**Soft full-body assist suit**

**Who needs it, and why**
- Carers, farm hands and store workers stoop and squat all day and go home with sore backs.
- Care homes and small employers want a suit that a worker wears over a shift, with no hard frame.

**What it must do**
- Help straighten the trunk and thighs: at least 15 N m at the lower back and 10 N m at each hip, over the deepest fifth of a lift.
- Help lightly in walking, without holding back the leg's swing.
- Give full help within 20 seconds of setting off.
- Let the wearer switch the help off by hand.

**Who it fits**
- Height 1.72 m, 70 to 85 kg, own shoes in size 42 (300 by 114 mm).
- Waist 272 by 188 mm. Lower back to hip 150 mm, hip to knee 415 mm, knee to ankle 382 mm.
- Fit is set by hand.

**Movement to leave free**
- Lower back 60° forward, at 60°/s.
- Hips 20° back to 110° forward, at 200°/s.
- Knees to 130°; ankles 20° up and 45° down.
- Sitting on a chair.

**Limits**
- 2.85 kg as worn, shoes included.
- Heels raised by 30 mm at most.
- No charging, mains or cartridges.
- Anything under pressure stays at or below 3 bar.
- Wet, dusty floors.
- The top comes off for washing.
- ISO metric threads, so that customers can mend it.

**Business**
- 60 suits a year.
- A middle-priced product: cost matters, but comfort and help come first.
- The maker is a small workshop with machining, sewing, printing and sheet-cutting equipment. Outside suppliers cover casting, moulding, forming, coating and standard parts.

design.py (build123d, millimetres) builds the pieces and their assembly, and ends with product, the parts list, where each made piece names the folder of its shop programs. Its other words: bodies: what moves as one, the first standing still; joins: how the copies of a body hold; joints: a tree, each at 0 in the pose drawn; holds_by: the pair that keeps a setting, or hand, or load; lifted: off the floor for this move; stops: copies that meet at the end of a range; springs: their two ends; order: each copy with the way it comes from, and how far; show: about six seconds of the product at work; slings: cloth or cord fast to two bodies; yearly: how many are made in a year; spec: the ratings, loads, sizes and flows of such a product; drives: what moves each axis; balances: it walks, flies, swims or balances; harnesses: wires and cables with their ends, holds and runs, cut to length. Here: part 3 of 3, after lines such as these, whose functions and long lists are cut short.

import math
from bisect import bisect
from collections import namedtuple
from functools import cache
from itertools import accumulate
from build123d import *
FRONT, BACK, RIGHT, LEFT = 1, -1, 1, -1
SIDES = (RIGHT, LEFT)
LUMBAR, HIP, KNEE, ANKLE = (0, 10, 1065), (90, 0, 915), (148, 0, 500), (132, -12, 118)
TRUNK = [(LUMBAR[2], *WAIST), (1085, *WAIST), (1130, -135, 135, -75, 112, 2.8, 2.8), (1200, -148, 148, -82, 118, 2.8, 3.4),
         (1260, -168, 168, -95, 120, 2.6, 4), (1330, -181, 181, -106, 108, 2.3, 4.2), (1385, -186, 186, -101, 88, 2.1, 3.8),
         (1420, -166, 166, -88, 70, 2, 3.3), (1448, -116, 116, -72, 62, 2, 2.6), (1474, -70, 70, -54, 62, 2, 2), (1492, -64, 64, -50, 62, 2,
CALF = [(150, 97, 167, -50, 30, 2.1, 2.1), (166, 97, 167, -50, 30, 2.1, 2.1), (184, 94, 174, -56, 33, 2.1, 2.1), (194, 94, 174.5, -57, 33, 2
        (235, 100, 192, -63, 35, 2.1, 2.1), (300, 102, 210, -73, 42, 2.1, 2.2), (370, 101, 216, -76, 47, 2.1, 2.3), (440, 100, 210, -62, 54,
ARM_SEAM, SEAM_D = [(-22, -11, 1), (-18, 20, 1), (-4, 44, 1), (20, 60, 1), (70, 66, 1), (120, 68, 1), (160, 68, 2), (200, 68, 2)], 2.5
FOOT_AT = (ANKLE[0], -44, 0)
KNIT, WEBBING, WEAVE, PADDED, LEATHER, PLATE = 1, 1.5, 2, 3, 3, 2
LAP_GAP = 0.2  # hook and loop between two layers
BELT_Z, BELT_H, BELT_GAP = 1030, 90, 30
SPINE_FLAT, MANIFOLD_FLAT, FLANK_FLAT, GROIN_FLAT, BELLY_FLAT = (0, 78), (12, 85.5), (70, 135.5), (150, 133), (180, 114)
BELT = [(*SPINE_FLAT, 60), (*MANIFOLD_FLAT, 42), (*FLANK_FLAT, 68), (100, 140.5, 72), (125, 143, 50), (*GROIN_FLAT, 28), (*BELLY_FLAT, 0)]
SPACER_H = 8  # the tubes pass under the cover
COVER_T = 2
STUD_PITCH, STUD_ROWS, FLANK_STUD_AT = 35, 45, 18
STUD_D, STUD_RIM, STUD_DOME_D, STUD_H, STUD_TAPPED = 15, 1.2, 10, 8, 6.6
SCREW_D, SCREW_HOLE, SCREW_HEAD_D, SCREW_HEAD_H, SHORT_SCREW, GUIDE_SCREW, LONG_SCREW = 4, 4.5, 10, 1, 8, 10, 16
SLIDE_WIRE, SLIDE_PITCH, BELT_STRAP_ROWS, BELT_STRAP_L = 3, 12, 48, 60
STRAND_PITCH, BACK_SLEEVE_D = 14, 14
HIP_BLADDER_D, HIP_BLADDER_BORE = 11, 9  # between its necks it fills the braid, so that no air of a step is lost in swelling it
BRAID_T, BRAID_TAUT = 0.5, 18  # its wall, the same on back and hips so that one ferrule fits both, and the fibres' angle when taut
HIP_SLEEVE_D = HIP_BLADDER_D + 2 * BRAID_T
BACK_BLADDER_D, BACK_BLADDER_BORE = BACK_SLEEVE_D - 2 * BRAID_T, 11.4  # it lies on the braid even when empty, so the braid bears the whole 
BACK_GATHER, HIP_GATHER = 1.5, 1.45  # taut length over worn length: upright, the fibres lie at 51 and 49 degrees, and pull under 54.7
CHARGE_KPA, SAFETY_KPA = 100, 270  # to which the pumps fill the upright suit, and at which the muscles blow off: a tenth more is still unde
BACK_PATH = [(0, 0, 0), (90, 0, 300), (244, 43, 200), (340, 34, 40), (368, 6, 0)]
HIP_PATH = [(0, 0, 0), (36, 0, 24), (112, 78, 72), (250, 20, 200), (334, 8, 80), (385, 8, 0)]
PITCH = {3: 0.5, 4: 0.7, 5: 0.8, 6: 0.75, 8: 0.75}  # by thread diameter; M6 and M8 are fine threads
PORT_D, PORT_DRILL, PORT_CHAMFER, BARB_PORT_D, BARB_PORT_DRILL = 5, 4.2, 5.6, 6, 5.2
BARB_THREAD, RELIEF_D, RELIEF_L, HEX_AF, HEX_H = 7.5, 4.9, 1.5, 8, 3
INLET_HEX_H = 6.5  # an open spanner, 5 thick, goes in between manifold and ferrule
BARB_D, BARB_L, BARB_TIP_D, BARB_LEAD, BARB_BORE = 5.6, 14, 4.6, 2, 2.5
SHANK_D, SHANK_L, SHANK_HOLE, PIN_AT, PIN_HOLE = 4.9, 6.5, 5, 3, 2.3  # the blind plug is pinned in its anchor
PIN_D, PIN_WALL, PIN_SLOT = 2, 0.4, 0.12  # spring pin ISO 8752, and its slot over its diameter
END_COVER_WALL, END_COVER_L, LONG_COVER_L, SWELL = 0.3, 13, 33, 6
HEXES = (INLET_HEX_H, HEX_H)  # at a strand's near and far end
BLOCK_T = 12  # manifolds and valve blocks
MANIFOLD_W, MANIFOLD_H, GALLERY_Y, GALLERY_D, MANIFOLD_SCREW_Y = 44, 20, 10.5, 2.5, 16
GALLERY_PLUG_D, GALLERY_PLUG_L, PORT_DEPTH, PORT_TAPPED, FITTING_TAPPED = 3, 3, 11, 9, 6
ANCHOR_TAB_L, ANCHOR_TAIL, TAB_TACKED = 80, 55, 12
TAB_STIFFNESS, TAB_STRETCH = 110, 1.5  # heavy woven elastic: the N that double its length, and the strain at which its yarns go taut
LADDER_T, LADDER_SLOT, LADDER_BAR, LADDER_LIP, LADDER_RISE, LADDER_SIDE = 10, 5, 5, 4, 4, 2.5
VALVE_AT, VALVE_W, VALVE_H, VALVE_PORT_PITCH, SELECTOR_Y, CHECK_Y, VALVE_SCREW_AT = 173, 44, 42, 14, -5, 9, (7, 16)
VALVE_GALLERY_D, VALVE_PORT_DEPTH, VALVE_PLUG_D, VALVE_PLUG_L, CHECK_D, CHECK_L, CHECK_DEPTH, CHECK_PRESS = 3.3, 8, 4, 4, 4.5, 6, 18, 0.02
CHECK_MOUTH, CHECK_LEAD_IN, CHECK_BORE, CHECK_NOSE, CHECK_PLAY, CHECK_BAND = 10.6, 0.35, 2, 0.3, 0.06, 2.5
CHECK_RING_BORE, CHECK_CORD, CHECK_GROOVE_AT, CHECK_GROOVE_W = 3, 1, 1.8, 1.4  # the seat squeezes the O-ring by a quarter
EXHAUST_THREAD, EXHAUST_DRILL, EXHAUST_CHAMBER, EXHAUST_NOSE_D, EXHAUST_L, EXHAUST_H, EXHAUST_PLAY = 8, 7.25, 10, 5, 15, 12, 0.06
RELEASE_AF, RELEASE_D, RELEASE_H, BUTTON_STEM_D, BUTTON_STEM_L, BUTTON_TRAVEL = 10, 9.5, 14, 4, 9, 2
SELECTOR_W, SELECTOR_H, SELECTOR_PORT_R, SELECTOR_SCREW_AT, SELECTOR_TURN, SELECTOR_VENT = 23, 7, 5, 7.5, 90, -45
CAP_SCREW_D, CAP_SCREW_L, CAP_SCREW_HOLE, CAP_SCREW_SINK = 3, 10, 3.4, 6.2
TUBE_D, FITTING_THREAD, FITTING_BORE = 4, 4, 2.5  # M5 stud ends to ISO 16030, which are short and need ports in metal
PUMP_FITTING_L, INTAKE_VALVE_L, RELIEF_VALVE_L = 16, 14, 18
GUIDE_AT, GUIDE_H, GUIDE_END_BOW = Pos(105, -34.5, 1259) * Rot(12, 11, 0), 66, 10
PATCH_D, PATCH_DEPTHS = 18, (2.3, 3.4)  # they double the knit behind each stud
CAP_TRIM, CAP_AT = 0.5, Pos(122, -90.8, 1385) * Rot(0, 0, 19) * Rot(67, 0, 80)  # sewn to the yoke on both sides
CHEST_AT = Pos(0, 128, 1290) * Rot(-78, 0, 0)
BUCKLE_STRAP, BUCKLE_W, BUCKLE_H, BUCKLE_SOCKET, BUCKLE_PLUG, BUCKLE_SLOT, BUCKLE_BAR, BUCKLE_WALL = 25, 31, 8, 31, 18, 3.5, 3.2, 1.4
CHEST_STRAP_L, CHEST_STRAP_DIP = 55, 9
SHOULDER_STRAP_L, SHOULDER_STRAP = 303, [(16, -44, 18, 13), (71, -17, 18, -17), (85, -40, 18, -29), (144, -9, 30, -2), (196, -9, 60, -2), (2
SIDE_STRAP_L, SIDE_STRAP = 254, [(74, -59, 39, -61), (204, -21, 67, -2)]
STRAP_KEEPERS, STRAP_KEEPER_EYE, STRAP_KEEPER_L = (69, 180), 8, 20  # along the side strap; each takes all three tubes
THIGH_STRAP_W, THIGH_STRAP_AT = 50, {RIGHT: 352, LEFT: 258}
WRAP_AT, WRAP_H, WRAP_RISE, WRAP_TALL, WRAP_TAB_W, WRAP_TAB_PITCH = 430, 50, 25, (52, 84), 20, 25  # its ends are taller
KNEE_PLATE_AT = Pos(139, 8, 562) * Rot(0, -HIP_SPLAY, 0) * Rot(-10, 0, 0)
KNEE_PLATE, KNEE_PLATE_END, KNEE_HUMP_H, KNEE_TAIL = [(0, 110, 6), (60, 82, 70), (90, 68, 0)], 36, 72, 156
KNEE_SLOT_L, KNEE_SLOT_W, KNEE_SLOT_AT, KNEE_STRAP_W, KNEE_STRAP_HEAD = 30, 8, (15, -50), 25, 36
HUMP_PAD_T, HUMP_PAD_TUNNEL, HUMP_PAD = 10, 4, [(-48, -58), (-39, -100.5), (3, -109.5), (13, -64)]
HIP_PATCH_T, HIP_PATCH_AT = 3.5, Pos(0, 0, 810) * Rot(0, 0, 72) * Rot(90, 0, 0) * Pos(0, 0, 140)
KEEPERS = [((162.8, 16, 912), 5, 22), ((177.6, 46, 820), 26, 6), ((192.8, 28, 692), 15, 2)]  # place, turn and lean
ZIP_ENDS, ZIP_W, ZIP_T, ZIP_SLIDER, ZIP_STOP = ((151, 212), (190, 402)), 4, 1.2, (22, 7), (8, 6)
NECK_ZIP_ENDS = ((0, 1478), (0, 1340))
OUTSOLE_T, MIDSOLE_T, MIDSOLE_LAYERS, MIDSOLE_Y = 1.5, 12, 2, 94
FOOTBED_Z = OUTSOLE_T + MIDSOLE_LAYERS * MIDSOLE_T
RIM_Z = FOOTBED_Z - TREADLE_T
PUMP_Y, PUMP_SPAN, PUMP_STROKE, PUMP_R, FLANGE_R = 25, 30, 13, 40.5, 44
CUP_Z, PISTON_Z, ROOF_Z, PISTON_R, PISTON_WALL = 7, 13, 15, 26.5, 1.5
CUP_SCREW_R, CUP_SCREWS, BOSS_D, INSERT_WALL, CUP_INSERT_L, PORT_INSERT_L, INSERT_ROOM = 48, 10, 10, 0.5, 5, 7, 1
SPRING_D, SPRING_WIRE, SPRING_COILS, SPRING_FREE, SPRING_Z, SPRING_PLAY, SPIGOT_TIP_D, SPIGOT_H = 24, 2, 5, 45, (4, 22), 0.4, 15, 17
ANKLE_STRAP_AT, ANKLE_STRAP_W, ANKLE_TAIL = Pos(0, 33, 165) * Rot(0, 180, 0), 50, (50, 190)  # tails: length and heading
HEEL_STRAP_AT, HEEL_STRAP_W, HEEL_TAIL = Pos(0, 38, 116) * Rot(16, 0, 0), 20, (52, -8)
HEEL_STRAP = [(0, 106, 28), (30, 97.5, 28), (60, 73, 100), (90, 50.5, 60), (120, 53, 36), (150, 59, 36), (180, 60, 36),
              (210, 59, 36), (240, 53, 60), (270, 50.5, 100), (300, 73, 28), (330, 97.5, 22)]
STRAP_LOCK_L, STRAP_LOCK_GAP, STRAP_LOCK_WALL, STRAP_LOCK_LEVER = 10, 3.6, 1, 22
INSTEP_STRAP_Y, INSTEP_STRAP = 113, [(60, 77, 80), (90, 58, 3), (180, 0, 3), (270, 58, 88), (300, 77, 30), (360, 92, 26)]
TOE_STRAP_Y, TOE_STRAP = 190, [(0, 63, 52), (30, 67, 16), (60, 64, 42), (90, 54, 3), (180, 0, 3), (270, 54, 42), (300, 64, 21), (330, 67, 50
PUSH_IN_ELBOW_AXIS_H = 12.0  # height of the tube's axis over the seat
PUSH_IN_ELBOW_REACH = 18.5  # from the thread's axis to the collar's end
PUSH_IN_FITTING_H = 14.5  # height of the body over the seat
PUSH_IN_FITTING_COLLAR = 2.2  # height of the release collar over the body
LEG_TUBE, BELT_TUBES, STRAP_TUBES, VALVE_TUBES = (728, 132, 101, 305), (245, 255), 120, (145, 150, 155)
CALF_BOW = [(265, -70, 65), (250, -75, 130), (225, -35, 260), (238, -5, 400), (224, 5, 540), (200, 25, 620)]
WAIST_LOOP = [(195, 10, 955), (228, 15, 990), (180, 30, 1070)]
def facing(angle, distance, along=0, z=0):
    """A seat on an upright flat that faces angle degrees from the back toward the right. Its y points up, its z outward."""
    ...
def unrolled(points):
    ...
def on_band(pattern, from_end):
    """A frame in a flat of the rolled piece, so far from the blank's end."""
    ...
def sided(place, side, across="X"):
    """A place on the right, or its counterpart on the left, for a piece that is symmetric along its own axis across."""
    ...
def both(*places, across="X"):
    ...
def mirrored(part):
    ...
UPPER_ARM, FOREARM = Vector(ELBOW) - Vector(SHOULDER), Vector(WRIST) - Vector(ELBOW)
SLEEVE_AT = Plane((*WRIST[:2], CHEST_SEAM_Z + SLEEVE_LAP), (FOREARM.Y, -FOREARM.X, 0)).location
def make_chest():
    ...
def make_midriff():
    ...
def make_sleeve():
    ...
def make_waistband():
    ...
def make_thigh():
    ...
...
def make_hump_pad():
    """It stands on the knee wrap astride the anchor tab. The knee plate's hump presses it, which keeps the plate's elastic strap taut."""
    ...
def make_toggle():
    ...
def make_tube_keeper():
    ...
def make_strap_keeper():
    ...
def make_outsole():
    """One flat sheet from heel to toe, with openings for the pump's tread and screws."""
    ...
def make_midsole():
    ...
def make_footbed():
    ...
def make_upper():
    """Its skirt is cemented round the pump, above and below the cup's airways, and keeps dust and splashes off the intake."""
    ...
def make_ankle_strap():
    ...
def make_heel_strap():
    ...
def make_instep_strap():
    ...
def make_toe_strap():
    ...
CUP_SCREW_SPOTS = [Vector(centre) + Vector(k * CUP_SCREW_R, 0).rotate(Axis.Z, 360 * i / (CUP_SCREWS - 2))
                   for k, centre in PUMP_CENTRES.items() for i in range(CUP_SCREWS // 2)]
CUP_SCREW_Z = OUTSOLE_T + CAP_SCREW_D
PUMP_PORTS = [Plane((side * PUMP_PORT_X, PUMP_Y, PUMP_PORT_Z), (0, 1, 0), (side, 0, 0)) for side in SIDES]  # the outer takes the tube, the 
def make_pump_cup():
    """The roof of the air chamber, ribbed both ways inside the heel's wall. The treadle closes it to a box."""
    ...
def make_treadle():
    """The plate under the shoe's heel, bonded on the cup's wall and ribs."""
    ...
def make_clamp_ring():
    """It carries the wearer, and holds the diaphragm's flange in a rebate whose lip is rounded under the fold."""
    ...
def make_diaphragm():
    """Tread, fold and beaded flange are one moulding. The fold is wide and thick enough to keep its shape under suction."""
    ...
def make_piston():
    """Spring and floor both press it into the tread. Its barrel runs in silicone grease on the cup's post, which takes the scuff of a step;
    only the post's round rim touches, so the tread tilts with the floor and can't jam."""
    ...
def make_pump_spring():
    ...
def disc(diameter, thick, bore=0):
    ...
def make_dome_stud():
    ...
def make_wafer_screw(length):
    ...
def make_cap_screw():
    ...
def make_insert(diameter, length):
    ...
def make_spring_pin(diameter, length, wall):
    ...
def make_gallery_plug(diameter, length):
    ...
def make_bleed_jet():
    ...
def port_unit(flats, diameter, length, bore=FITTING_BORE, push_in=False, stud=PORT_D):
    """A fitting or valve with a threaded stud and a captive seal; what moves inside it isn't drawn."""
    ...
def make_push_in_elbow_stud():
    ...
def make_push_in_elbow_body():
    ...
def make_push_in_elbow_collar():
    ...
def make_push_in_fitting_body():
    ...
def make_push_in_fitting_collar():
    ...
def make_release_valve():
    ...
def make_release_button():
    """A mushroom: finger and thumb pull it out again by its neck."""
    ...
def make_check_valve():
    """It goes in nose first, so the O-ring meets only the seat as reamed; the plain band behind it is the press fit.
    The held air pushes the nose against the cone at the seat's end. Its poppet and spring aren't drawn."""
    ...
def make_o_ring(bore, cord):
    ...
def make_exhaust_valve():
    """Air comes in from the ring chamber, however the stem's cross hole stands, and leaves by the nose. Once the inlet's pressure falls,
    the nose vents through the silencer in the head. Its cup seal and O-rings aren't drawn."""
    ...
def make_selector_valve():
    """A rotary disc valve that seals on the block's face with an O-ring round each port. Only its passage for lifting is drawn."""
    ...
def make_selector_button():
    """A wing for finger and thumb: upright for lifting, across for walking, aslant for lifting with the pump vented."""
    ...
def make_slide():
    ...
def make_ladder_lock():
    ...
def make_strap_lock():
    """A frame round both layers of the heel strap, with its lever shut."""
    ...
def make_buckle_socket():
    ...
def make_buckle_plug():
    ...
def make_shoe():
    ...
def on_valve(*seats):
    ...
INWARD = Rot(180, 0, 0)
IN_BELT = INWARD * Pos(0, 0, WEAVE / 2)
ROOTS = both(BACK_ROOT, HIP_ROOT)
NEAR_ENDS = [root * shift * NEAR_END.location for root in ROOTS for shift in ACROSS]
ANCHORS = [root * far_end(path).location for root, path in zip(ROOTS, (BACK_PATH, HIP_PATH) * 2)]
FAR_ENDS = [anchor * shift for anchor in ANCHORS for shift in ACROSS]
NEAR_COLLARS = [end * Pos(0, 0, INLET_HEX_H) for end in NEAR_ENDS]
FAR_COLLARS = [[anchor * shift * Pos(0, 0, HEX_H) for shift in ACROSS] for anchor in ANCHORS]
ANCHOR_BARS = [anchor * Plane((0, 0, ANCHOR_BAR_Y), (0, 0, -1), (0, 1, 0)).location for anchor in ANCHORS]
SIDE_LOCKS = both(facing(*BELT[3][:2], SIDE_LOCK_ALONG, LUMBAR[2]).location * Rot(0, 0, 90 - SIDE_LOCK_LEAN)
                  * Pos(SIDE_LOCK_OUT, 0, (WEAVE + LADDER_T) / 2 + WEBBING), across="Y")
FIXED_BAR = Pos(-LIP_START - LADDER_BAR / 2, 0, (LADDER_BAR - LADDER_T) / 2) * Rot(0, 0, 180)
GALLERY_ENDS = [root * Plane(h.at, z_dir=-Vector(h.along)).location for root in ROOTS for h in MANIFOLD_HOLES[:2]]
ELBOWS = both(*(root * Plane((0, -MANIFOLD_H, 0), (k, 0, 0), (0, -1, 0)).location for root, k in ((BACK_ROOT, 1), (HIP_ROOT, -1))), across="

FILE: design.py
VALVES = both(ANCHOR_BARS[0] * on_band(shoulder_strap_pattern(RIGHT), SHOULDER_STRAP_L - VALVE_AT) * Rot(0, 0, 90) * Pos(0, 0, (WEBBING + BLOCK_T) / 2))
VALVE_SEATS = [block * Pos(*p, -WEBBING - BLOCK_T / 2) for block in VALVES for p in VALVE_SCREWS]
VALVE_FITTINGS, RELEASES, SELECTORS = on_valve(LEG_PORT, HIP_PORT, BACK_PORT), on_valve(RELEASE_PORT), on_valve(on_face(0, 0))
CHECK_NOSES = on_valve(SAFETY_PORT.offset(-CHECK_DEPTH - CHECK_NOSE))
STRAP_EYES = both(*(SIDE_LOCKS[0] * on_band(side_strap_pattern(RIGHT), SIDE_STRAP_L - along) * Rot(0, 0, 90)
                    * Pos(BUCKLE_STRAP / 2 - STRAP_KEEPER_L, 0, 1.5 * WEBBING + STRAP_KEEPER_EYE / 2) for along in STRAP_KEEPERS), across="Y")
GUIDE_STUD_SEATS = [GUIDE_AT * s.location for s in GUIDE_SEATS]
STUDS = [(SPINE_SEATS, WEAVE / 2 + COVER_T), (GUIDE_STUD_SEATS, LEATHER / 2), (FLANK_SEATS, WEAVE / 2 + SPACER_H + COVER_T)]  # seats, and the studs' height over them
PATCH_SEATS = both(*(seat * Pos(0, 0, -depth) * INWARD for seat, depth in zip(GUIDE_STUD_SEATS, PATCH_DEPTHS)))
WRAPS = both(on_leg(WRAP_AT), across="Z")
TOGGLES = both(*(KNEE_PLATE_AT * seat for seat in both(facing(90, KNEE_PLATE[-1][1] + PLATE / 2 + KNIT, *KNEE_SLOT_AT))))
SLIDES = [facing(*BELLY_FLAT, 0, BELT_Z + k * BELT_STRAP_ROWS / 2).location * Pos(0, 0, (WEAVE + SLIDE_WIRE + LAP_GAP) / 2 + WEBBING) for k in (1, -1)]
BUCKLE_BARS = [Pos(BUCKLE_PLUG - BUCKLE_BAR / 2, 0, 0), Pos(BUCKLE_BAR / 2 - BUCKLE_SOCKET, 0, 0) * Rot(0, 0, 180)]
BUCKLE_AT = CHEST_AT * Pos((BUCKLE_SOCKET - BUCKLE_PLUG) / 2, 0, 0)
KEEPER_EYES = both(*(Pos(at) * Rot(0, 0, turn) * Rot(0, -lean, 0) * Plane.YZ.offset(WEBBING + TUBE_D / 2).location for at, turn, lean in KEEPERS), across="Y")
FOOT_PLACE = Pos(FOOT_AT)
FEET = both(FOOT_PLACE)
INSTEPS, TOES = (both(FOOT_PLACE * Pos(0, y, FOOTBED_Z + 1.5 * WEBBING) * Rot(-90, 0, 0), across="Z") for y in (INSTEP_STRAP_Y, TOE_STRAP_Y))
STRAP_LOCK_AT = HEEL_STRAP_AT * facing(0, HEEL_STRAP[0][1] + 1.5 * WEBBING - STRAP_LOCK_GAP / 2).location
OUTLETS, INTAKES = (both(FOOT_PLACE * seat.location) for seat in PUMP_PORTS)
CUP_SCREW_SEATS = [foot * Pos(spot) for foot in FEET for spot in CUP_SCREW_SPOTS]

if __name__ == "__main__":
    sleeve, seam_cord, thigh, calf, hip_pad, upper = make_sleeve(), make_seam_cord(), make_thigh(), make_calf(), make_hip_pad(), make_upper()
    ankle_zip = make_zip(CALF, BACK, ZIP_ENDS)

    def at(places, piece, shift=Location()):
        return [place * shift * piece for place in places]

    assembly = Compound(children=[
        ON_BELT * make_belt(),  # Belt-1
        *at([s * Rot(0, 0, turn) for s in SLIDES for turn in (0, 180)], make_belt_strap(), Pos(SLIDE_PITCH / 2, 0, 0)),  # Belt strap
        *at(SLIDES, make_slide()),  # Slide
        ON_BELT * make_belt_cover(),  # Belt cover-1
        make_midriff(),  # Midriff-1
        make_chest(),  # Chest-1
        SLEEVE_AT * sleeve,  # Right sleeve-1
        sided(SLEEVE_AT, LEFT) * mirrored(sleeve),  # Left sleeve-1
        seam_cord,  # Right seam cord-1
        mirrored(seam_cord),  # Left seam cord-1
        make_zip(TRUNK, FRONT, NECK_ZIP_ENDS),  # Neck zip-1
        make_yoke(),  # Yoke-1
        ANCHOR_BARS[0] * make_shoulder_strap(RIGHT),  # Right shoulder strap-1
        ANCHOR_BARS[2] * make_shoulder_strap(LEFT),  # Left shoulder strap-1
        SIDE_LOCKS[0] * make_side_strap(RIGHT),  # Right side strap-1
        SIDE_LOCKS[1] * make_side_strap(LEFT),  # Left side strap-1
        *at(SIDE_LOCKS, make_ladder_lock()),  # Ladder lock
        *at(SIDE_LOCKS, make_lock_loop(), FIXED_BAR),  # Lock loop
        *at(STRAP_EYES, make_strap_keeper()),  # Strap keeper
        *at([BUCKLE_AT * bar for bar in BUCKLE_BARS], make_chest_strap(), Rot(0, CHEST_STRAP_DIP, 0)),  # Chest strap
        BUCKLE_AT * Pos(0, 0, -BUCKLE_H / 2) * make_buckle_socket(),  # Buckle socket-1
        BUCKLE_AT * Pos(0, 0, -BUCKLE_H / 2) * make_buckle_plug(),  # Buckle plug-1
        make_neck_pad(),  # Neck pad-1
        *at(both(CAP_AT, across="Y"), make_shoulder_cap()),  # Shoulder cap
        *at(both(GUIDE_AT, across="Z"), make_back_guide()),  # Back guide
        *at(PATCH_SEATS, make_stud_patch()),  # Stud patch
        make_waistband(),  # Waistband-1
        thigh,  # Right thigh-1
        mirrored(thigh),  # Left thigh-1
        calf,  # Right calf-1
        mirrored(calf),  # Left calf-1
        ankle_zip,  # Right zip-1
        mirrored(ankle_zip),  # Left zip-1
        HIP_PATCH_AT * hip_pad,  # Right hip pad-1
        sided(HIP_PATCH_AT, LEFT) * mirrored(hip_pad),  # Left hip pad-1
        *at(KEEPER_EYES, make_tube_keeper()),  # Tube keeper
        *at(ROOTS, make_manifold()),  # Manifold
        *at(GALLERY_ENDS, make_gallery_plug(GALLERY_PLUG_D, GALLERY_PLUG_L)),  # Gallery plug
        *at(ELBOWS, make_push_in_elbow_stud()),  # Elbow stud
        *at(ELBOWS, make_push_in_elbow_body()),  # Elbow body
        *at(ELBOWS, make_push_in_elbow_collar()),  # Elbow collar
        *at(NEAR_ENDS, make_inlet_barb()),  # Inlet barb
        *at(FAR_ENDS, make_blind_plug()),  # Blind plug
        *at(FAR_ENDS, make_spring_pin(PIN_D, LADDER_T, PIN_WALL), Pos(0, 0, -PIN_AT) * Rot(90, 0, 0)),  # Spring pin
        *at([root * shift for root in ROOTS[0::2] for shift in ACROSS], make_back_bladder()),  # Back bladder
        *at([root * shift for root in ROOTS[1::2] for shift in ACROSS], make_hip_bladder()),  # Hip bladder
        *at([root * shift for root in ROOTS[0::2] for shift in ACROSS], make_back_braid()),  # Back braid
        *at([root * shift for root in ROOTS[1::2] for shift in ACROSS], make_hip_braid()),  # Hip braid
        *at(sum(FAR_COLLARS, NEAR_COLLARS), make_ferrule()),  # Ferrule
        *at(sum(FAR_COLLARS[0::2], NEAR_COLLARS), make_end_cover()),  # End cover
        *at(sum(FAR_COLLARS[1::2], []), make_end_cover(LONG_COVER_L)),  # Long end cover
        *at(ANCHORS, make_anchor(), Rot(90, 0, 0)),  # Anchor
        *at(ANCHOR_BARS[1::2], make_anchor_tab()),  # Anchor tab
        *at(VALVES, make_valve_block()),  # Valve block
        *at(on_valve(PLUG_PORT), make_gallery_plug(VALVE_PLUG_D, VALVE_PLUG_L)),  # Valve plug
        *at(CHECK_NOSES, make_check_valve()),  # Check valve
        *at(CHECK_NOSES, make_o_ring(CHECK_RING_BORE, CHECK_CORD), Pos(0, 0, CHECK_GROOVE_AT)),  # Check O-ring
        *at(VALVE_FITTINGS, make_push_in_fitting_body()),  # Fitting body
        *at(VALVE_FITTINGS, make_push_in_fitting_collar()),  # Fitting collar
        *at(on_valve(EXHAUST_PORT), make_exhaust_valve()),  # Exhaust valve
        *at(on_valve(BLEED_PORT), make_bleed_jet()),  # Bleed jet
        *at(on_valve(CHARGE_PORT), port_unit(10, 9, RELIEF_VALVE_L, bore=0)),  # Relief valve
        *at(on_valve(SAFETY_PORT), port_unit(10, 9, RELIEF_VALVE_L, bore=0, stud=EXHAUST_THREAD)),  # Safety valve
        *at(RELEASES, make_release_valve()),  # Release valve
        *at(RELEASES, make_release_button(), Pos(0, 0, RELEASE_H + BUTTON_TRAVEL)),  # Release button
        *at(SELECTORS, make_selector_valve()),  # Selector valve
        *at(SELECTORS, make_selector_button(), Pos(0, 0, SELECTOR_H + LAP_GAP)),  # Selector button
        *at([seat * Pos(*p, SELECTOR_H - CAP_SCREW_D) for seat in SELECTORS for p in SELECTOR_SCREWS], make_cap_screw()),  # Selector screw
        *at(both(*FLANK_SEATS), disc(8, SPACER_H, 4.2), Pos(0, 0, WEAVE / 2)),  # Spacer
        *at([seat * Pos(0, 0, lift) for seats, lift in STUDS for seat in both(*seats)], make_dome_stud()),  # Dome stud
        *at([s * IN_BELT for s in both(*SPINE_SEATS, *BLOCK_SEATS)] + [s * INWARD for s in VALVE_SEATS], make_wafer_screw(SHORT_SCREW)),  # Short screw
        *at(PATCH_SEATS, make_wafer_screw(GUIDE_SCREW), Pos(0, 0, KNIT)),  # Guide screw
        *at(both(*FLANK_SEATS), make_wafer_screw(LONG_SCREW), IN_BELT),  # Long screw
        on_leg(THIGH_STRAP_AT[RIGHT]) * make_thigh_strap(RIGHT),  # Right thigh strap-1
        sided(on_leg(THIGH_STRAP_AT[LEFT]), LEFT, "Z") * make_thigh_strap(LEFT),  # Left thigh strap-1
        WRAPS[0] * make_knee_wrap(RIGHT),  # Right knee wrap-1
        WRAPS[1] * make_knee_wrap(LEFT),  # Left knee wrap-1
        WRAPS[0] * make_knee_wrap(RIGHT, lining=True),  # Right wrap lining-1
        WRAPS[1] * make_knee_wrap(LEFT, lining=True),  # Left wrap lining-1
        *at(both(*(on_leg(WRAP_AT - WRAP_RISE / 2 + k * WRAP_TAB_PITCH) for k in (-1, 0, 1)), across="Z"), make_wrap_tab()),  # Wrap tab
        *at(both(KNEE_PLATE_AT), make_knee_plate()),  # Knee plate
        *at(both(KNEE_PLATE_AT), make_knee_strap(), Pos(0, 0, KNEE_SLOT_AT[1]) * Rot(0, 0, 180)),  # Knee strap
        *at(TOGGLES, make_toggle()),  # Toggle
        *at(WRAPS, make_hump_pad(), Pos(0, 0, -HUMP_PAD_T / 2)),  # Hump pad
        *at(FEET, make_outsole()),  # Outsole
        *at([foot * Pos(0, 0, OUTSOLE_T + k * MIDSOLE_T) for foot in FEET for k in range(MIDSOLE_LAYERS)], make_midsole()),  # Midsole
        *at(FEET, make_footbed(), Pos(0, 0, FOOTBED_Z)),  # Footbed
        *at(FEET, make_treadle(), Pos(0, 0, RIM_Z)),  # Treadle
        *at(FEET, make_pump_cup()),  # Pump cup
        *at(CUP_SCREW_SEATS, make_insert(CAP_SCREW_D, CUP_INSERT_L), Pos(0, 0, CUP_Z) * INWARD),  # Cup insert
        *at(OUTLETS + INTAKES, make_insert(PORT_D, PORT_INSERT_L)),  # Port insert
        *at(FEET, make_pump_spring(), Pos(0, PUMP_Y, SPRING_Z[0])),  # Pump spring
        *at(FEET, make_piston()),  # Piston
        *at(FEET, make_diaphragm()),  # Diaphragm
        *at(FEET, make_clamp_ring()),  # Clamp ring
        *at(CUP_SCREW_SEATS, make_cap_screw(), Pos(0, 0, CUP_SCREW_Z) * INWARD),  # Cup screw
        *at(OUTLETS, port_unit(8, 8, PUMP_FITTING_L, push_in=True)),  # Pump fitting
        *at(INTAKES, port_unit(8, 7.5, INTAKE_VALVE_L)),  # Intake check valve
        FEET[0] * upper,  # Right upper-1
        FEET[1] * mirrored(upper),  # Left upper-1
        *at(both(FOOT_PLACE * ANKLE_STRAP_AT, across="Z"), make_ankle_strap()),  # Ankle strap
        *at(both(FOOT_PLACE * HEEL_STRAP_AT, across="Z"), make_heel_strap()),  # Heel strap
        *at(FEET, make_strap_lock(), STRAP_LOCK_AT),  # Strap lock
        *at(INSTEPS, make_instep_strap()),  # Instep strap
        *at(TOES, make_toe_strap()),  # Toe strap
        *at(FEET, make_shoe()),  # Shoe
    ])


# ================================================================ The product
NAMED = (("Right", "right", 1), ("Left", "left", 2))
BLACK, WHITE = "#1a1a1d fabric", "#e4e4e0 leather"
ALUMINIUM, ANODISED = "aluminium 6061-T6", "black anodised aluminium"


def copies(piece, lot, size=1):
    """The names in one lot of a piece's copies: lot 2 of size 3 is -4, -5 and -6."""
    return [f"{piece}-{(lot - 1) * size + k}" for k in range(1, size + 1)]


def paired(*pieces):
    return [f"{side} {piece}" for piece in pieces for side, _, _ in NAMED]


def made(material, finish, *names, **more):
    return {n: {"folder": n.lower().replace(" ", "_"), "material": material, "finish": finish, **more} for n in names}


def bought(name, material, finish, grams, **more):
    return {"bought": name, "material": material, "finish": finish, "grams": grams, **more}


def thread(male, diameter, start, end):
    return {"male": male, "d": diameter, "pitch": PITCH[diameter], "from": start, "to": end}


def tapped(holes):
    return [thread(False, h.tap, h.at, Vector(h.at) + Vector(h.along) * h.tapped) for h in holes if h.tap]


def spot(place, *at):
    return (place * Pos(*at)).position


def way(place, *along):
    return spot(place, *along) - place.position


def put(names, source, travel=40):
    return {"put": names, "from": source, "travel": travel}


def wound(*names, how="wound"):
    return [{"put": [name], "in_place": how} for name in names]


Bundle = namedtuple("Bundle", "bladders braids barbs plugs pins ferrules far_ferrules covers far_covers")

def bundle(b):
    kind, side = ("Back", "Hip")[1 - b % 2], (b + 1) // 2
    return Bundle(copies(f"{kind} bladder", side, 3), copies(f"{kind} braid", side, 3), copies("Inlet barb", b, 3), copies("Blind plug", b, 3),
                  copies("Spring pin", b, 3), copies("Ferrule", b, 3), copies("Ferrule", b + 4, 3),
                  copies("End cover", b, 3), copies("End cover", side + 4, 3) if kind == "Back" else copies("Long end cover", side, 3))


def carried(b):
    m = bundle(b)
    return [*m.bladders, *m.braids, *m.plugs, *m.pins, *m.far_ferrules, *m.far_covers, f"Anchor-{b}"]


def bundle_joins(b):
    """One crimp closes all layers at each end."""
    m = bundle(b)
    layers = [(m.bladders, m.barbs), (m.bladders, m.plugs), (m.braids, m.bladders), (m.braids, m.barbs), (m.braids, m.plugs),
              (m.ferrules, m.braids), (m.far_ferrules, m.braids), (m.ferrules, m.barbs), (m.far_ferrules, m.plugs),  # through the braid
              (m.covers, m.ferrules), (m.far_covers, m.far_ferrules)]  # the covers are shrunk on by heat
    return [[outer, inner, "crimp"] for layer in layers for outer, inner in zip(*layer)] + [[pin, f"Anchor-{b}", "press"] for pin in m.pins]


def bundle_steps(b):
    """Each strand is crimped and tried for leaks by itself, then screwed in at one end and pinned at the other.
    The middle one is tightened first; the spanner takes the outer two from the manifold's ends, with its open mouth toward it."""
    m, root, anchor = bundle(b), ROOTS[b - 1], ANCHORS[b - 1]
    out, on = way(root, 0, 1, 0), way(anchor, 0, 0, -1)
    strands = [{"group": f"strand {3 * b - 2 + k}", "steps": [
        {"put": [m.bladders[k]]}, put([m.barbs[k]], -out), put([m.plugs[k]], on), *wound(m.braids[k], how="threaded"),
        *[put([end[k]], -out) for end in (m.ferrules, m.covers)], *[put([end[k]], on) for end in (m.far_ferrules, m.far_covers)]]} for k in (1, 0, 2)]
    return [*strands, {"group": f"bundle {b}", "steps": [
        {"put": [f"Manifold-{b}"]}, *[put([plug], way(root, k, 0, 0)) for plug, k in zip(copies("Gallery plug", b, 2), (-1, 1))],
        put([f"Elbow {part}-{b}" for part in ("stud", "body", "collar")], -out), *[put(["@" + s["group"]], out) for s in strands],
        put([f"Anchor-{b}"], on), put(m.pins, way(anchor, 0, 1, 0))]}]


def valve_steps(n):
    """The check valve, with its O-ring in silicone grease, is pressed into the bare block. The finished block is tried for leaks."""
    into = lambda seat, *names: put(list(names), way(VALVES[n - 1], *seat.z_dir))
    units = (("Valve plug", PLUG_PORT), ("Safety valve", SAFETY_PORT), ("Exhaust valve", EXHAUST_PORT), ("Relief valve", CHARGE_PORT), ("Bleed jet", BLEED_PORT))
    cartridge = {"group": f"cartridge {n}", "steps": [{"put": [f"Check valve-{n}"]}, put([f"Check O-ring-{n}"], way(CHECK_NOSES[n - 1], 0, 0, -1), 10)]}
    return cartridge, {"group": f"valve {n}", "steps": [
        {"put": [f"Valve block-{n}"]}, into(SAFETY_PORT, f"@cartridge {n}"), *[into(seat, f"{unit}-{n}") for unit, seat in units],
        *[into(LEG_PORT, *fitting) for fitting in zip(copies("Fitting body", n, 3), copies("Fitting collar", n, 3))],
        into(RELEASE_PORT, f"Release valve-{n}", f"Release button-{n}"), into(on_face(0, 0), f"Selector valve-{n}", f"Selector button-{n}"),
        into(on_face(0, 0), *copies("Selector screw", n, 2))]}


def foot_steps(n):
    """The diaphragm is changed from below: with its screws out, the clamp ring folds down on the outsole."""
    under, over, ahead, outward, inward = (0, 0, -1), (0, 0, 1), (0, 1, 0), (SIDES[n - 1], 0, 0), (-SIDES[n - 1], 0, 0)
    return [{"group": f"pump {n}", "steps": [
                {"put": [f"Pump cup-{n}"]}, put(copies("Cup insert", n, CUP_SCREWS), under), put([f"Port insert-{n}"], outward), put([f"Port insert-{n + 2}"], inward),
                put([f"Intake check valve-{n}"], inward), put([f"Treadle-{n}"], over),
                *[put([f"{piece}-{n}"], under) for piece in ("Pump spring", "Piston", "Diaphragm", "Clamp ring")], put(copies("Cup screw", n, CUP_SCREWS), under)]},
            {"group": f"foot wrap {n}", "steps": [
                {"put": [f"Footbed-{n}"]}, put([f"{NAMED[n - 1][0]} upper-1"], (0, -1, 0), 130), put([f"Shoe-{n}"], ahead, 320),
                put([f"Strap lock-{n}"], (0, -1, 0)), *wound(*[f"{strap} strap-{n}" for strap in ("Toe", "Instep", "Heel")]),
                put([f"@pump {n}"], under, 50), put([f"Pump fitting-{n}"], outward),
                *[put([layer], under) for layer in copies("Midsole", n, MIDSOLE_LAYERS)[::-1]], put([f"Outsole-{n}"], under)]}]


def joined(**kinds):
    return [[*pair, how] for how, pairs in kinds.items() for pair in pairs]


def leg_joins(side, n):
    thigh, calf, upper, wrap, lining = (f"{side} {piece}-1" for piece in ("thigh", "calf", "upper", "knee wrap", "wrap lining"))
    layers = [f"Outsole-{n}", *copies("Midsole", n, MIDSOLE_LAYERS), f"Footbed-{n}"]
    return joined(
        sew=[(thigh, calf), (thigh, "Waistband-1"), *[(keeper, thigh) for keeper in copies("Tube keeper", n, 3)], (f"{side} zip-1", calf),
             *[(toggle, f"Knee strap-{n}") for toggle in copies("Toggle", n, 2)],
             *[(part, wrap) for part in (f"Anchor tab-{n}", lining, *copies("Wrap tab", n, 3))],
             *[(f"{strap} strap-{n}", f"Footbed-{n}") for strap in ("Toe", "Instep")],
             *[(upper, f"{other}-{n}") for other in ("Footbed", "Ankle strap", "Heel strap")]],
        glue=[*zip(layers, layers[1:]), (f"Treadle-{n}", f"Footbed-{n}"), (f"Pump cup-{n}", f"Treadle-{n}"), (f"Outsole-{n}", f"Clamp ring-{n}"),
              (upper, f"Pump cup-{n}"), (f"Diaphragm-{n}", f"Piston-{n}"), (f"{side} hip pad-1", thigh), (f"Hump pad-{n}", wrap)],
        press=[(insert, f"Pump cup-{n}") for insert in (*copies("Cup insert", n, CUP_SCREWS), f"Port insert-{n}", f"Port insert-{n + 2}")],  # knurled, set hot
        tie=[(lining, thigh), (f"{side} thigh strap-1", thigh), (f"Ankle strap-{n}", calf), (f"Knee strap-{n}", thigh),
             (f"Knee strap-{n}", f"Knee plate-{n}"), (f"Heel strap-{n}", f"Strap lock-{n}")])


def trunk_joins(side, n):
    """No stitch or glue joins harness and top: the top comes off for the wash once the guides' four studs are undone."""
    shoulder, under_arm = f"{side} shoulder strap-1", f"{side} side strap-1"
    return joined(
        sew=[*[(part, "Chest-1") for part in (f"{side} sleeve-1", f"{side} seam cord-1", *copies("Stud patch", n, 2))],
             (shoulder, "Yoke-1"), (f"Shoulder cap-{n}", "Yoke-1"), (under_arm, shoulder), (f"Chest strap-{n}", under_arm), (f"Lock loop-{n}", "Belt-1"),
             *[(keeper, under_arm) for keeper in copies("Strap keeper", n, 2)]],
        tie=[(shoulder, f"Anchor-{2 * n - 1}"), (shoulder, "Chest-1"), (under_arm, f"Ladder lock-{n}")],
        press=[(f"Check valve-{n}", f"Valve block-{n}")])


def tube_end(on, mouth, **more):
    return {"on": on, "by": "fitting", "at": mouth.position, "out": way(mouth, 0, 0, 1), **more}


def tubes(side, n):
    """The leg tube and the two from the manifolds meet on the side strap, and run up it to the valve block."""
    here = lambda points: [[SIDES[n - 1] * x, y, z] for x, y, z in points]
    lines = ("leg", "hip", "back")
    ends = {"leg": tube_end(f"Pump fitting-{n}", OUTLETS[n - 1] * Pos(0, 0, PUMP_FITTING_L)),
            **{line: tube_end(f"Manifold-{b}", ELBOWS[b - 1] * Pos(PUSH_IN_ELBOW_REACH, 0, PUSH_IN_ELBOW_AXIS_H) * Rot(0, 90, 0), drawn=f"Elbow collar-{b}")
               for line, b in (("back", 2 * n - 1), ("hip", 2 * n))},
            **{f"{line} port": tube_end(copy, place * Pos(0, 0, PUSH_IN_FITTING_H + PUSH_IN_FITTING_COLLAR))
               for line, copy, place in zip(lines, copies("Fitting collar", n, 3), VALVE_FITTINGS[3 * n - 3:])}}
    keepers = zip(copies("Tube keeper", n, 3) + copies("Strap keeper", n, 2), KEEPER_EYES[3 * n - 3:3 * n] + STRAP_EYES[2 * n - 2:])
    round_belt = lambda z: here(facing(angle, distance + 4, along, z).origin for (angle, distance, _), along in zip(BELT[2:4], (FLANK_STUD_AT, -10)))
    return {"name": f"{side} tubes", "after": "Knee strap-2", "ends": ends,
            "holds": {f"k{k}": {"by": copy, "at": eye.position, "along": way(eye, 0, 1, 0)} for k, (copy, eye) in enumerate(keepers)},
            "runs": [["leg", LEG_TUBE[0], *here(CALF_BOW), "k2", LEG_TUBE[1], "k1", LEG_TUBE[2], "k0", LEG_TUBE[3], *here(WAIST_LOOP), "k3", STRAP_TUBES, "k4"],
                     ["back", BELT_TUBES[0], *round_belt(BELT_Z + 5), "k3"], ["hip", BELT_TUBES[1], *round_belt(BELT_Z - 5), "k3"],
                     *[["k4", length, f"{line} port"] for line, length in zip(lines, VALVE_TUBES[::SIDES[n - 1]])]],
            "cables": [{"kind": "red PU hose 4x2.5", "d": TUBE_D, "colour": "red", "from": line, "to": f"{line} port"} for line in lines]}


def hinge(name, on, moves, at, sense, travel, cloth, side=RIGHT, **more):
    return {"name": name, "type": "hinge", "on": on, "moves": moves, "at": [side * at[0], *at[1:]], "axis": [sense, 0, 0], "range": travel, "flexes": cloth, **more}


# bore: the braid's, upright. gel: the bladder's sizes. covered: the length under both end covers. elastic: the free length of the anchor's tab.
# levers: upright and at the full bend; the hip's strands lie on the buttock, which flattens
Muscle = namedtuple("Muscle", "path sleeve bore gel covered gather elastic bundles levers bend")
BACK_MUSCLE = Muscle(BACK_PATH, BACK_SLEEVE_D, BACK_BLADDER_D, (BACK_BLADDER_D, BACK_BLADDER_BORE), 2 * END_COVER_L, BACK_GATHER, 0, 2, (88, 88), 60)
HIP_MUSCLE = Muscle(HIP_PATH, HIP_SLEEVE_D, HIP_BLADDER_D, (HIP_BLADDER_D, HIP_BLADDER_BORE), END_COVER_L + LONG_COVER_L, HIP_GATHER,
                    ANCHOR_TAB_L - TAB_TACKED, 1, (150, 95), 110)
DEAD_AIR = 8000  # mm3 in one side's belt tubes, blocks and strand ends


def root_of(rising, low, high):
    while high - low > 0.001:
        middle = (low + high) / 2
        low, high = (low, middle) if rising(middle) > 0 else (middle, high)
    return low


def working_length(muscle):
    return unrolled(muscle.path).length - sum(HEXES) - muscle.covered


def lever(muscle, share):
    return muscle.levers[0] + share * (muscle.levers[1] - muscle.levers[0])


def fibre_angle(muscle, stretch):
    """stretch: a strand's length over its length upright."""
    return math.acos(math.cos(math.radians(BRAID_TAUT)) * stretch / muscle.gather)


def braid_bore(muscle, angle):
    return muscle.bore * math.sin(angle) / math.sin(fibre_angle(muscle, 1))


def braid_name(muscle):
    """Sleeving is sold by its taut bore and length."""
    return (f"expandable braided polyester sleeving {round(2 * braid_bore(muscle, math.radians(BRAID_TAUT))) / 2:g} mm, wall {(muscle.sleeve - muscle.bore) / 2:g}, "
            f"opens to {muscle.sleeve + 1}, red, by the metre, {muscle.gather * working_length(muscle) + muscle.covered:.0f} long")


def pull(muscle, stretch, kpa):
    """N, of one bundle."""
    return len(ACROSS) * kpa / 1000 * math.pi / 4 * braid_bore(muscle, math.pi / 2) ** 2 * (3 * math.cos(fibre_angle(muscle, stretch)) ** 2 - 1)


def stretched(muscle, share, kpa):
    """The strands' stretch at a share of the full bend: they and the elastic tab divide the travel."""
    length, travel = working_length(muscle), lever(muscle, share / 2) * math.radians(share * muscle.bend)
    tab = lambda stretch: muscle.elastic * min(max(pull(muscle, stretch, kpa), 0) / TAB_STIFFNESS, TAB_STRETCH)
    return root_of(lambda stretch: (stretch - 1) * length + tab(stretch) - travel, 0, muscle.gather)


def bundle_air(muscle, share, kpa):
    stretch, (outside, inside) = stretched(muscle, share, kpa), muscle.gel
    return len(ACROSS) * math.pi / 4 * working_length(muscle) * (braid_bore(muscle, fibre_angle(muscle, stretch)) ** 2 * stretch - outside ** 2 + inside ** 2)


def held_air(share, kpa):
    return DEAD_AIR + bundle_air(BACK_MUSCLE, share, kpa) + bundle_air(HIP_MUSCLE, share, kpa)


def pressure(share):
    """kPa in a lift that bends back and hips alike. The charge is shut in, so it rises as the stretched strands grow thin,
    up to the safety valve's setting."""
    charge = (CHARGE_KPA + 101) * held_air(0, CHARGE_KPA)
    return root_of(lambda kpa: (kpa + 101) * held_air(share, kpa) - charge, 0, SAFETY_KPA)


def torque(muscle, share, kpa):
    """N m, on the way down; on the way up it is the same, unless the safety valve has spilled air."""
    return muscle.bundles * lever(muscle, share) * pull(muscle, stretched(muscle, share, kpa), kpa) / 1000


def drive(joint, b, muscle, speed):
    """Rated at four fifths of the bend, with its peak at the end."""
    rated, peak = (int(torque(muscle, share, pressure(share))) for share in (0.8, 1))
    return {"joint": joint, "by": [bundle(b).barbs[1], bundle(b).bladders[1]], "speed": speed, "rated": rated, "peak": peak}


def air(source, sink):
    return {"of": "air", "bar": BAR, "in": source, "out": sink, "bore": 1.8}


def step(leg):
    """The foot is lifted, its pump opens, and the heel comes down on it."""
    pose = lambda hip, knee, ankle, pump: {f"{leg} hip": hip, f"{leg} knee": knee, f"{leg} ankle": ankle, f"{leg} pump": pump}
    return [{"move": pose(56, 66, 12, PUMP_STROKE), "seconds": 0.7}, {"move": pose(0, 0, 0, 0), "seconds": 0.7}]


def work(valve, travel):
    return {"move": {f"{leg} {valve}": travel for _, leg, _ in NAMED}, "seconds": 0.3}


BAR = 3  # the most that anything may see, with the safety valve's tenth
STUD_THREAD = [thread(True, PORT_D, (0, 0, 0), (0, 0, -FITTING_THREAD))]
WIDE_STUD_THREAD = [thread(True, EXHAUST_THREAD, (0, 0, 0), (0, 0, -FITTING_THREAD))]
RELEASE = "push-pull release valve M5, mushroom button, detented shut and open, 7 bar"
SELECTOR = "rotary selector valve 4/3, face-mounted on O-rings, vent in its body, wing knob, detented at -45, 0 and 90 degrees, 7 bar"
PUSH_IN_ELBOW, PUSH_IN_FITTING = "push-in elbow M5, 4 mm tube, swivelling, 10 bar", "push-in pneumatic fitting M5, 4 mm tube, straight, 10 bar"
BUCKLE = "side-release buckle 25 mm, acetal, black"

# There are no electrics. Air, on each side: intake > pump > leg tube > pump gallery, with its relief at the charge pressure and its bleed
# > check valve > gallery of the held air, with its safety valve and its release > back tube > manifold > three strands.
# Selector upright (lifting): the hip strands are on the held air too. Selector across (walking): the pump fills them through the
# quick-exhaust valve as the heel lands, and that valve empties them to the open air as it lifts. Release in: that side is empty and stays off.
# Selector aslant (lifting, once filled): as upright, but the quick-exhaust valve's outlet is open to the air, so the pump empties and the heel settles.
# The pump sweeps 67 mL, against 23 that stay in it and its tube. At the full charge it takes 610 N to shut, and some 6 steps fill a side.
# Under a standing wearer it empties through the bleed, so his heel settles on the sole; the check valve keeps the charge.
product = {
    "name": "Soft pneumatic assist suit",
    "yearly": 60,
    "pieces": {
        **made("fabric", BLACK, "Chest", "Midriff", "Yoke", "Belt", "Belt strap", "Chest strap", "Anchor tab", "Tube keeper", "Wrap tab",
               "Knee strap", "Footbed", "Ankle strap", "Heel strap", "Instep strap", "Toe strap", "Waistband", "Lock loop", "Stud patch", "Strap keeper",
               *paired("sleeve", "shoulder strap", "side strap", "thigh", "calf", "thigh strap", "knee wrap", "upper")),
        **made("leather", WHITE, "Belt cover", "Back guide", "Shoulder cap"),
        **made("foam", "#26272b foam", "Neck pad", "Hump pad", "Midsole", *paired("hip pad", "wrap lining")),
        **made("PP", "#ebe6d0 plastic", "Knee plate"),
        **made("PP", "black plastic", "Toggle"),
        **made("rubber", "black rubber", "Outsole"),
        **made("rubber NR", "black rubber", "Diaphragm"),
        **made("TPE", "#e8dfc8 plastic", "Back bladder", "Hip bladder", flexible=True, set=True),
        **made("PA12", "black plastic", "Treadle", "Piston", "Clamp ring"),
        **made("PA12", "black paint", "Pump cup"),
        **made("stainless steel 304", "stainless steel", "Pump spring"),
        **made(ALUMINIUM, ANODISED, "Manifold", threads=tapped(MANIFOLD_HOLES)),
        **made(ALUMINIUM, ANODISED, "Anchor"),
        **made(ALUMINIUM, ANODISED, "Valve block", threads=tapped(VALVE_HOLES)),
        **made(ALUMINIUM, ANODISED, "Inlet barb", threads=[thread(True, BARB_PORT_D, (0, 0, -RELIEF_L), (0, 0, -BARB_THREAD))]),  # set in thread sealant
        **made(ALUMINIUM, "aluminium", "Blind plug"),
        **made("aluminium 6061-T4", "aluminium", "Ferrule", set=True),
        **{f"{kind} braid": bought(braid_name(muscle), "fabric", "#f02a1e fabric", grams)
           for kind, muscle, grams in (("Back", BACK_MUSCLE, 5), ("Hip", HIP_MUSCLE, 7))},
        "End cover": bought(f"heat-shrink tube 12.7 mm, black, {END_COVER_L} long", "rubber", "black rubber", 0.15),
        "Long end cover": bought(f"heat-shrink tube 12.7 mm, black, {LONG_COVER_L} long", "rubber", "black rubber", 0.4),
        "Spring pin": bought("slotted spring pin ISO 8752 2 x 10, heavy duty, stainless", "stainless spring steel 301", "stainless steel", 0.15, flexible=True),
        **{name: {"bought": "ISO4762 M3x10", "material": "stainless steel 304", "finish": "stainless steel"} for name in ("Cup screw", "Selector screw")},
        "Cup insert": {"bought": f"INSERT M{CAP_SCREW_D}x{CUP_INSERT_L}"},
        "Port insert": {"bought": f"INSERT M{PORT_D}x{PORT_INSERT_L}"},  # the stud's seal covers its rim
        "Valve plug": {"bought": "ISO4026 M4x4", "material": "stainless steel 304", "finish": "stainless steel"},  # set in thread sealant
        "Gallery plug": {"bought": "ISO4026 M3x3", "material": "stainless steel 304", "finish": "stainless steel"},  # set in thread sealant
        "Elbow stud": bought(PUSH_IN_ELBOW, "brass", "nickel", 2.5, threads=STUD_THREAD),
        "Elbow body": bought(PUSH_IN_ELBOW, "pbt", "black plastic", 2.6),
        "Elbow collar": bought(PUSH_IN_ELBOW, "pom", "blue plastic", 0.14),
        "Fitting body": bought(PUSH_IN_FITTING, "brass", "nickel", 7.6, threads=STUD_THREAD),
        "Fitting collar": bought(PUSH_IN_FITTING, "pom", "black plastic", 0.14),
        "Pump fitting": bought("miniature push-in pneumatic fitting M5, 4 mm tube, straight, hexagon socket, 10 bar", "brass", "nickel", 4, threads=STUD_THREAD),
        "Check valve": bought(f"check valve cartridge {CHECK_D} x {CHECK_L}, plain press-in body with O-ring groove, soft seat, opens at 3 kPa, 10 bar",
                              "stainless steel 304", "stainless steel", 0.4),
        "Check O-ring": {"bought": f"ORING {CHECK_RING_BORE}x{CHECK_CORD}", "material": "rubber NBR", "finish": "black rubber"},
        "Intake check valve": bought("check valve M5 with filter, free toward the thread, opens at 1 kPa, 10 bar", "brass", "nickel", 5, threads=STUD_THREAD),
        **{f"{kind} valve": bought(f"relief valve {size}, ball and spring, set to {kpa / 100:g} bar", "brass", "nickel", 8, threads=stud)
           for kind, size, stud, kpa in (("Relief", "M5", STUD_THREAD, CHARGE_KPA), ("Safety", "M8 x 0.75", WIDE_STUD_THREAD, SAFETY_KPA))},
        "Exhaust valve": bought("quick-exhaust cartridge valve M8 x 0.75, side inlet, with silencer, 0.2 to 7 bar", "brass", "nickel", 8, threads=WIDE_STUD_THREAD),
        "Bleed jet": bought("gas jet M5, 0.30 mm", "brass", "brass", 1.27, threads=STUD_THREAD),
        "Release valve": bought(RELEASE, "brass", "nickel", 8, threads=STUD_THREAD),
        "Release button": bought(RELEASE, "pom", "red plastic", 1),
        "Selector valve": bought(SELECTOR, ALUMINIUM, ANODISED, 9),
        "Selector button": bought(SELECTOR, "pom", "black plastic", 2),
        "Dome stud": bought("screw-back dome stud 15 mm, M4", "brass", "nickel", 4, threads=[thread(False, SCREW_D, (0, 0, 0), (0, 0, STUD_TAPPED))]),
        **{f"{kind} screw": bought(f"wafer-head screw M4 x {length}" + " with locking patch" * (kind != "Guide"), "stainless steel 304", "stainless steel", grams,
                                   threads=[thread(True, SCREW_D, (0, 0, 0), (0, 0, -length))])
           for kind, length, grams in (("Short", SHORT_SCREW, 1.3), ("Guide", GUIDE_SCREW, 1.5), ("Long", LONG_SCREW, 2))},
        "Spacer": bought("round spacer M4 x 8, bore 4.2, outside 8, nylon", "PA6", "black plastic", 0.3),
        "Slide": bought("strap loop 38 mm, acetal, black", "pom", "black plastic", 1.5),
        "Ladder lock": bought("ladder lock 25 mm, acetal, black, 500 N", "pom", "black plastic", 4.5),
        "Strap lock": bought("cam buckle 20 mm, acetal, black", "pom", "black plastic", 2.5),
        "Buckle socket": bought(BUCKLE, "pom", "black plastic", 3.2),
        "Buckle plug": bought(BUCKLE, "pom", "black plastic", 2.8),
        **{f"{side} zip": bought("coil zip no. 3, 200 mm, on fabric tape", "fabric", "#66707e fabric", 3) for side, _, _ in NAMED},
        "Neck zip": bought("coil zip no. 3, 150 mm, on fabric tape", "fabric", BLACK, 2.5),
        **{f"{side} seam cord": bought(f"piping cord {SEAM_D} mm, polyester, black, by the metre", "fabric", BLACK, 0.8) for side, _, _ in NAMED},
        "Shoe": bought("the wearer's shoe, size 42", "foam", BLACK, 220, prop=True),
    },
    "bodies": {
        "pelvis": ["Belt-1"],
        "trunk": ["Chest-1", "Midriff-1", "Neck zip-1", "Yoke-1", "Neck pad-1", "Buckle socket-1", "Buckle plug-1", *copies("Dome stud", 2, 4), *copies("Guide screw", 1, 4),
                  *[c for side, _, n in NAMED for c in (*[f"{side} {p}-1" for p in ("sleeve", "seam cord", "shoulder strap", "side strap")],
                                                        *[f"{p}-{n}" for p in ("Chest strap", "Shoulder cap", "Back guide", "Ladder lock", "Lock loop")],
                                                        *[f"{p}-{n}" for p in ("Valve block", "Valve plug", "Bleed jet", "Check O-ring")],
                                                        *[f"{p} valve-{n}" for p in ("Check", "Exhaust", "Relief", "Safety", "Release", "Selector")],
                                                        *copies("Fitting body", n, 3), *copies("Fitting collar", n, 3), *copies("Short screw", n + 6, 2),
                                                        *copies("Selector screw", n, 2), *copies("Strap keeper", n, 2), *copies("Stud patch", n, 2),
                                                        *carried(2 * n - 1))]],
        **{name: pieces for side, leg, n in NAMED for name, pieces in {
            f"{leg} thigh": [*[f"{side} {p}-1" for p in ("thigh", "thigh strap", "hip pad", "knee wrap", "wrap lining")],
                             *copies("Tube keeper", n, 3), *copies("Wrap tab", n, 3), *copies("Toggle", n, 2),
                             *[f"{p}-{n}" for p in ("Hump pad", "Anchor tab", "Knee plate", "Knee strap")], *carried(2 * n)],
            f"{leg} shank": [f"{side} calf-1", f"{side} zip-1", f"Ankle strap-{n}"],
            f"{leg} foot": [*[f"{p}-{n}" for p in ("Footbed", "Outsole", "Treadle", "Pump cup", "Diaphragm", "Clamp ring", "Pump fitting", "Heel strap",
                                                   "Strap lock", "Instep strap", "Toe strap", "Shoe", "Intake check valve", "Port insert", "Pump spring")],
                            f"{side} upper-1", f"Port insert-{n + 2}", *copies("Midsole", n, MIDSOLE_LAYERS),
                            *copies("Cup screw", n, CUP_SCREWS), *copies("Cup insert", n, CUP_SCREWS)],
            f"{leg} heel": [f"Piston-{n}"],
            **{f"{leg} {kind.lower()} button": [f"{kind} button-{n}"] for kind in ("Release", "Selector")}}.items()},
    },
    # What is "tied" is strapped round, reeved or shut by hook and loop, toggles or a cam, and comes off again
    # The two thighs are also sewn to each other along the centre seam, which lies between two bodies
    "joins": [
        *joined(sew=[("Chest-1", "Midriff-1"), ("Neck zip-1", "Chest-1"), *[(s, "Belt-1") for s in copies("Belt strap", 1, 4)]],
                glue=[("Neck pad-1", "Yoke-1")], tie=[("Belt-1", "Midriff-1"), ("Belt-1", "Waistband-1")]),
        *[[f"Elbow body-{b}", f"Elbow stud-{b}", "snap"] for b in (1, 2, 3, 4)],  # as it is sold
        *[[strap, f"Slide-{n}", "tie"] for n in (1, 2) for strap in copies("Belt strap", n, 2)],
        ["Chest strap-1", "Buckle plug-1", "tie"], ["Chest strap-2", "Buckle socket-1", "tie"],
        *[join for b in (1, 2, 3, 4) for join in bundle_joins(b)],
        *[join for side, _, n in NAMED for join in trunk_joins(side, n) + leg_joins(side, n)],
    ],
    # Back, hips, knees and ankles are the wearer's joints: the suit has no hinge, and the piece under "flexes" bends round them, off the axis.
    "joints": [
        hinge("back", "pelvis", "trunk", LUMBAR, -1, [0, BACK_MUSCLE.bend], "Back bladder-2"),
        *[joint for (side, leg, n), s in zip(NAMED, SIDES) for joint in (
            hinge(f"{leg} hip", "pelvis", f"{leg} thigh", HIP, 1, [-20, HIP_MUSCLE.bend], bundle(2 * n).bladders[1], s),
            hinge(f"{leg} knee", f"{leg} thigh", f"{leg} shank", KNEE, -1, [0, 130], f"{side} calf-1", s, holds_by="hand", lifted=True),
            hinge(f"{leg} ankle", f"{leg} shank", f"{leg} foot", ANKLE, 1, [-45, 20], f"{side} upper-1", s, holds_by="hand", lifted=True),
            {"name": f"{leg} pump", "type": "slide", "on": f"{leg} foot", "moves": f"{leg} heel", "at": spot(FEET[n - 1], 0, PUMP_Y, PISTON_Z),
             "axis": [0, 0, -1], "range": [0, PUMP_STROKE], "holds_by": "load", "lifted": True},
            {"name": f"{leg} release", "type": "slide", "on": "trunk", "moves": f"{leg} release button", "at": RELEASES[n - 1].position,
             "axis": way(RELEASES[n - 1], 0, 0, -1), "range": [0, BUTTON_TRAVEL], "holds_by": [f"Release valve-{n}", f"Release button-{n}"]},
            {"name": f"{leg} selector", "type": "hinge", "on": "trunk", "moves": f"{leg} selector button", "at": spot(SELECTORS[n - 1], 0, 0, SELECTOR_H),
             "axis": way(SELECTORS[n - 1], 0, 0, -1), "range": [SELECTOR_VENT, SELECTOR_TURN], "holds_by": [f"Selector valve-{n}", f"Selector button-{n}"]})],
    ],
    "stops": [{"joint": f"{leg} pump", "at": 0, "between": [f"Piston-{n}", f"Pump cup-{n}"]} for _, leg, n in NAMED],
    "drives": [drive("back", 1, BACK_MUSCLE, 60), *[drive(f"{leg} hip", 2 * n, HIP_MUSCLE, 200) for _, leg, n in NAMED]],
    "slings": [
        ["Midriff-1", "pelvis", "trunk"],
        *[sling for side, leg, n in NAMED for sling in (
            *[[c, "pelvis", "trunk"] for c in (f"Lock loop-{n}", *bundle(2 * n - 1).braids, *bundle(2 * n - 1).bladders)],
            *[[c, "pelvis", f"{leg} thigh"] for c in (f"{side} thigh-1", *bundle(2 * n).braids, *bundle(2 * n).bladders)],
            [f"{side} calf-1", f"{leg} thigh", f"{leg} shank"], [f"{side} upper-1", f"{leg} shank", f"{leg} foot"], [f"Diaphragm-{n}", f"{leg} foot", f"{leg} heel"])],
    ],
    "springs": [{"copy": f"Pump spring-{n}", "from": [f"{leg} heel", spot(foot, 0, PUMP_Y, SPRING_Z[0])], "to": [f"{leg} foot", spot(foot, 0, PUMP_Y, SPRING_Z[1])]}
                for (_, leg, n), foot in zip(NAMED, FEET)],
    "harnesses": [tubes(side, n) for side, _, n in NAMED],
    # Garments and foot wraps are limp and are pulled over a dress form
    "order": [
        *[group for b in (1, 2, 3, 4) for group in bundle_steps(b)], *[group for n in (1, 2) for group in (*valve_steps(n), *foot_steps(n))],
        {"put": ["Right thigh-1"]}, put(["Left thigh-1"], (-1, 0, 0)), put(["Right calf-1", "Left calf-1"], (0, 0, -1)), put(["Right zip-1", "Left zip-1"], (0, -1, 0)),
        *[put([f"{side} hip pad-1", *copies("Tube keeper", n, 3)], (s, 0, 0)) for (side, _, n), s in zip(NAMED, SIDES)], *wound("Belt-1"),
        put(["Midriff-1"], (0, 0, 1)), put(["Chest-1"], (0, 0, 1)),
        *[put([f"{side} sleeve-1"], Vector(s * UPPER_ARM.X, UPPER_ARM.Y, UPPER_ARM.Z).normalized(), 10) for (side, _, _), s in zip(NAMED, SIDES)],
        *wound("Right seam cord-1", "Left seam cord-1", how="threaded"), put(["Neck zip-1"], (0, 1, 0)), put(["Yoke-1"], (0, -1, 1)), put(["Neck pad-1"], (0, -1, 0)),
        *[put([patch], way(seat, 0, 0, 1), 20) for patch, seat in zip(copies("Stud patch", 1, 4), PATCH_SEATS)],
        *wound(*paired("wrap lining-1", "knee wrap-1")), put(copies("Wrap tab", 1, 6), (0, 1, 0)),
        put(copies("Slide", 1, 2), (0, 1, 0)), *wound(*copies("Belt strap", 1, 4), how="threaded"),
        *[put([f"@bundle {b}"], way(ROOTS[b - 1], 0, 0, 1), 120) for b in (1, 2, 3, 4)],
        *[put([lock], way(seat, 0, 0, 1), 15) for lock, seat in zip(copies("Ladder lock", 1, 2), SIDE_LOCKS)], put(["Buckle socket-1", "Buckle plug-1"], (0, 1, 0)),
        *wound(*[c for side, _, n in NAMED for c in (f"Anchor tab-{n}", f"Lock loop-{n}", f"{side} shoulder strap-1", f"{side} side strap-1", f"Chest strap-{n}")],
               how="threaded"),
        *[put([keeper], way(eye, 0, 0, 1), 10) for keeper, eye in zip(copies("Strap keeper", 1, 4), STRAP_EYES)],
        *[put([f"@valve {n}"], way(seat, 0, 0, 1)) for n, seat in zip((1, 2), VALVES)],
        *[put([screw], way(seat, 0, 0, -1), 20) for screw, seat in zip(copies("Short screw", 1, 16) + copies("Guide screw", 1, 4) + copies("Long screw", 1, 4),
                                                                       both(*SPINE_SEATS, *BLOCK_SEATS) + VALVE_SEATS + both(*GUIDE_STUD_SEATS) + both(*FLANK_SEATS))],
        *[put([spacer], way(seat, 0, 0, 1), 20) for spacer, seat in zip(copies("Spacer", 1, 4), both(*FLANK_SEATS))],
        put(copies("Back guide", 1, 2), (0, -1, 0)), put(copies("Shoulder cap", 1, 2), (0, -1, 0.4), 80),
        put(["@foot wrap 1", "@foot wrap 2"], (0, 0, -1)), *wound("Ankle strap-1", "Ankle strap-2"), put(copies("Hump pad", 1, 2), (0, -1, 0)),

        put(copies("Knee plate", 1, 2), way(KNEE_PLATE_AT, 0, -1, 0).project_to_plane(Plane.YZ), 160), *wound("Knee strap-1", "Knee strap-2", how="threaded"),
        *[put([toggle], way(seat, 0, 0, 1), 20) for toggle, seat in zip(copies("Toggle", 1, 4), TOGGLES)],
        *wound("Right thigh strap-1", "Left thigh strap-1", "Belt cover-1"),
        *[put([stud], way(seat, 0, 0, 1), 15) for stud, seat in zip(copies("Dome stud", 1, 12), both(*SPINE_SEATS) + both(*GUIDE_STUD_SEATS) + both(*FLANK_SEATS))],
        *wound("Waistband-1", how="threaded"),  # it is sewn to the tights first, and is folded down until the screws are in
    ],
    "show": [work("selector", SELECTOR_TURN), *step("right"), *step("left"), work("selector", 0), work("selector", SELECTOR_VENT),
             {"move": {"back": 40}, "seconds": 1.3}, {"move": {"back": 0}, "seconds": 1.3}, work("release", BUTTON_TRAVEL)],
    "balances": True,  # it is the wearer who walks and balances
    "spec": {
        "grams": 2850,
        "loads": [{"in": copy, "bar": BAR} for copy in ("Pump cup-1", "Valve block-1", "Manifold-1")],
        "flows": [*[air(spot(ROOTS[b], 0, 2 - MANIFOLD_H, 0), spot(NEAR_ENDS[3 * b], 0, 0, INLET_HEX_H + BARB_L + 4)) for b in range(4)],
                  *[air(spot(VALVE_FITTINGS[0], 0, 0, 1), spot(fitting, 0, 0, 1)) for fitting in VALVE_FITTINGS[1:3]],
                  air(spot(VALVE_FITTINGS[2], 0, 0, 1), spot(RELEASES[0], 0, 0, 1)), air(spot(INTAKES[0], 0, 0, 1), spot(OUTLETS[0], 0, 0, 0))],
    },
}
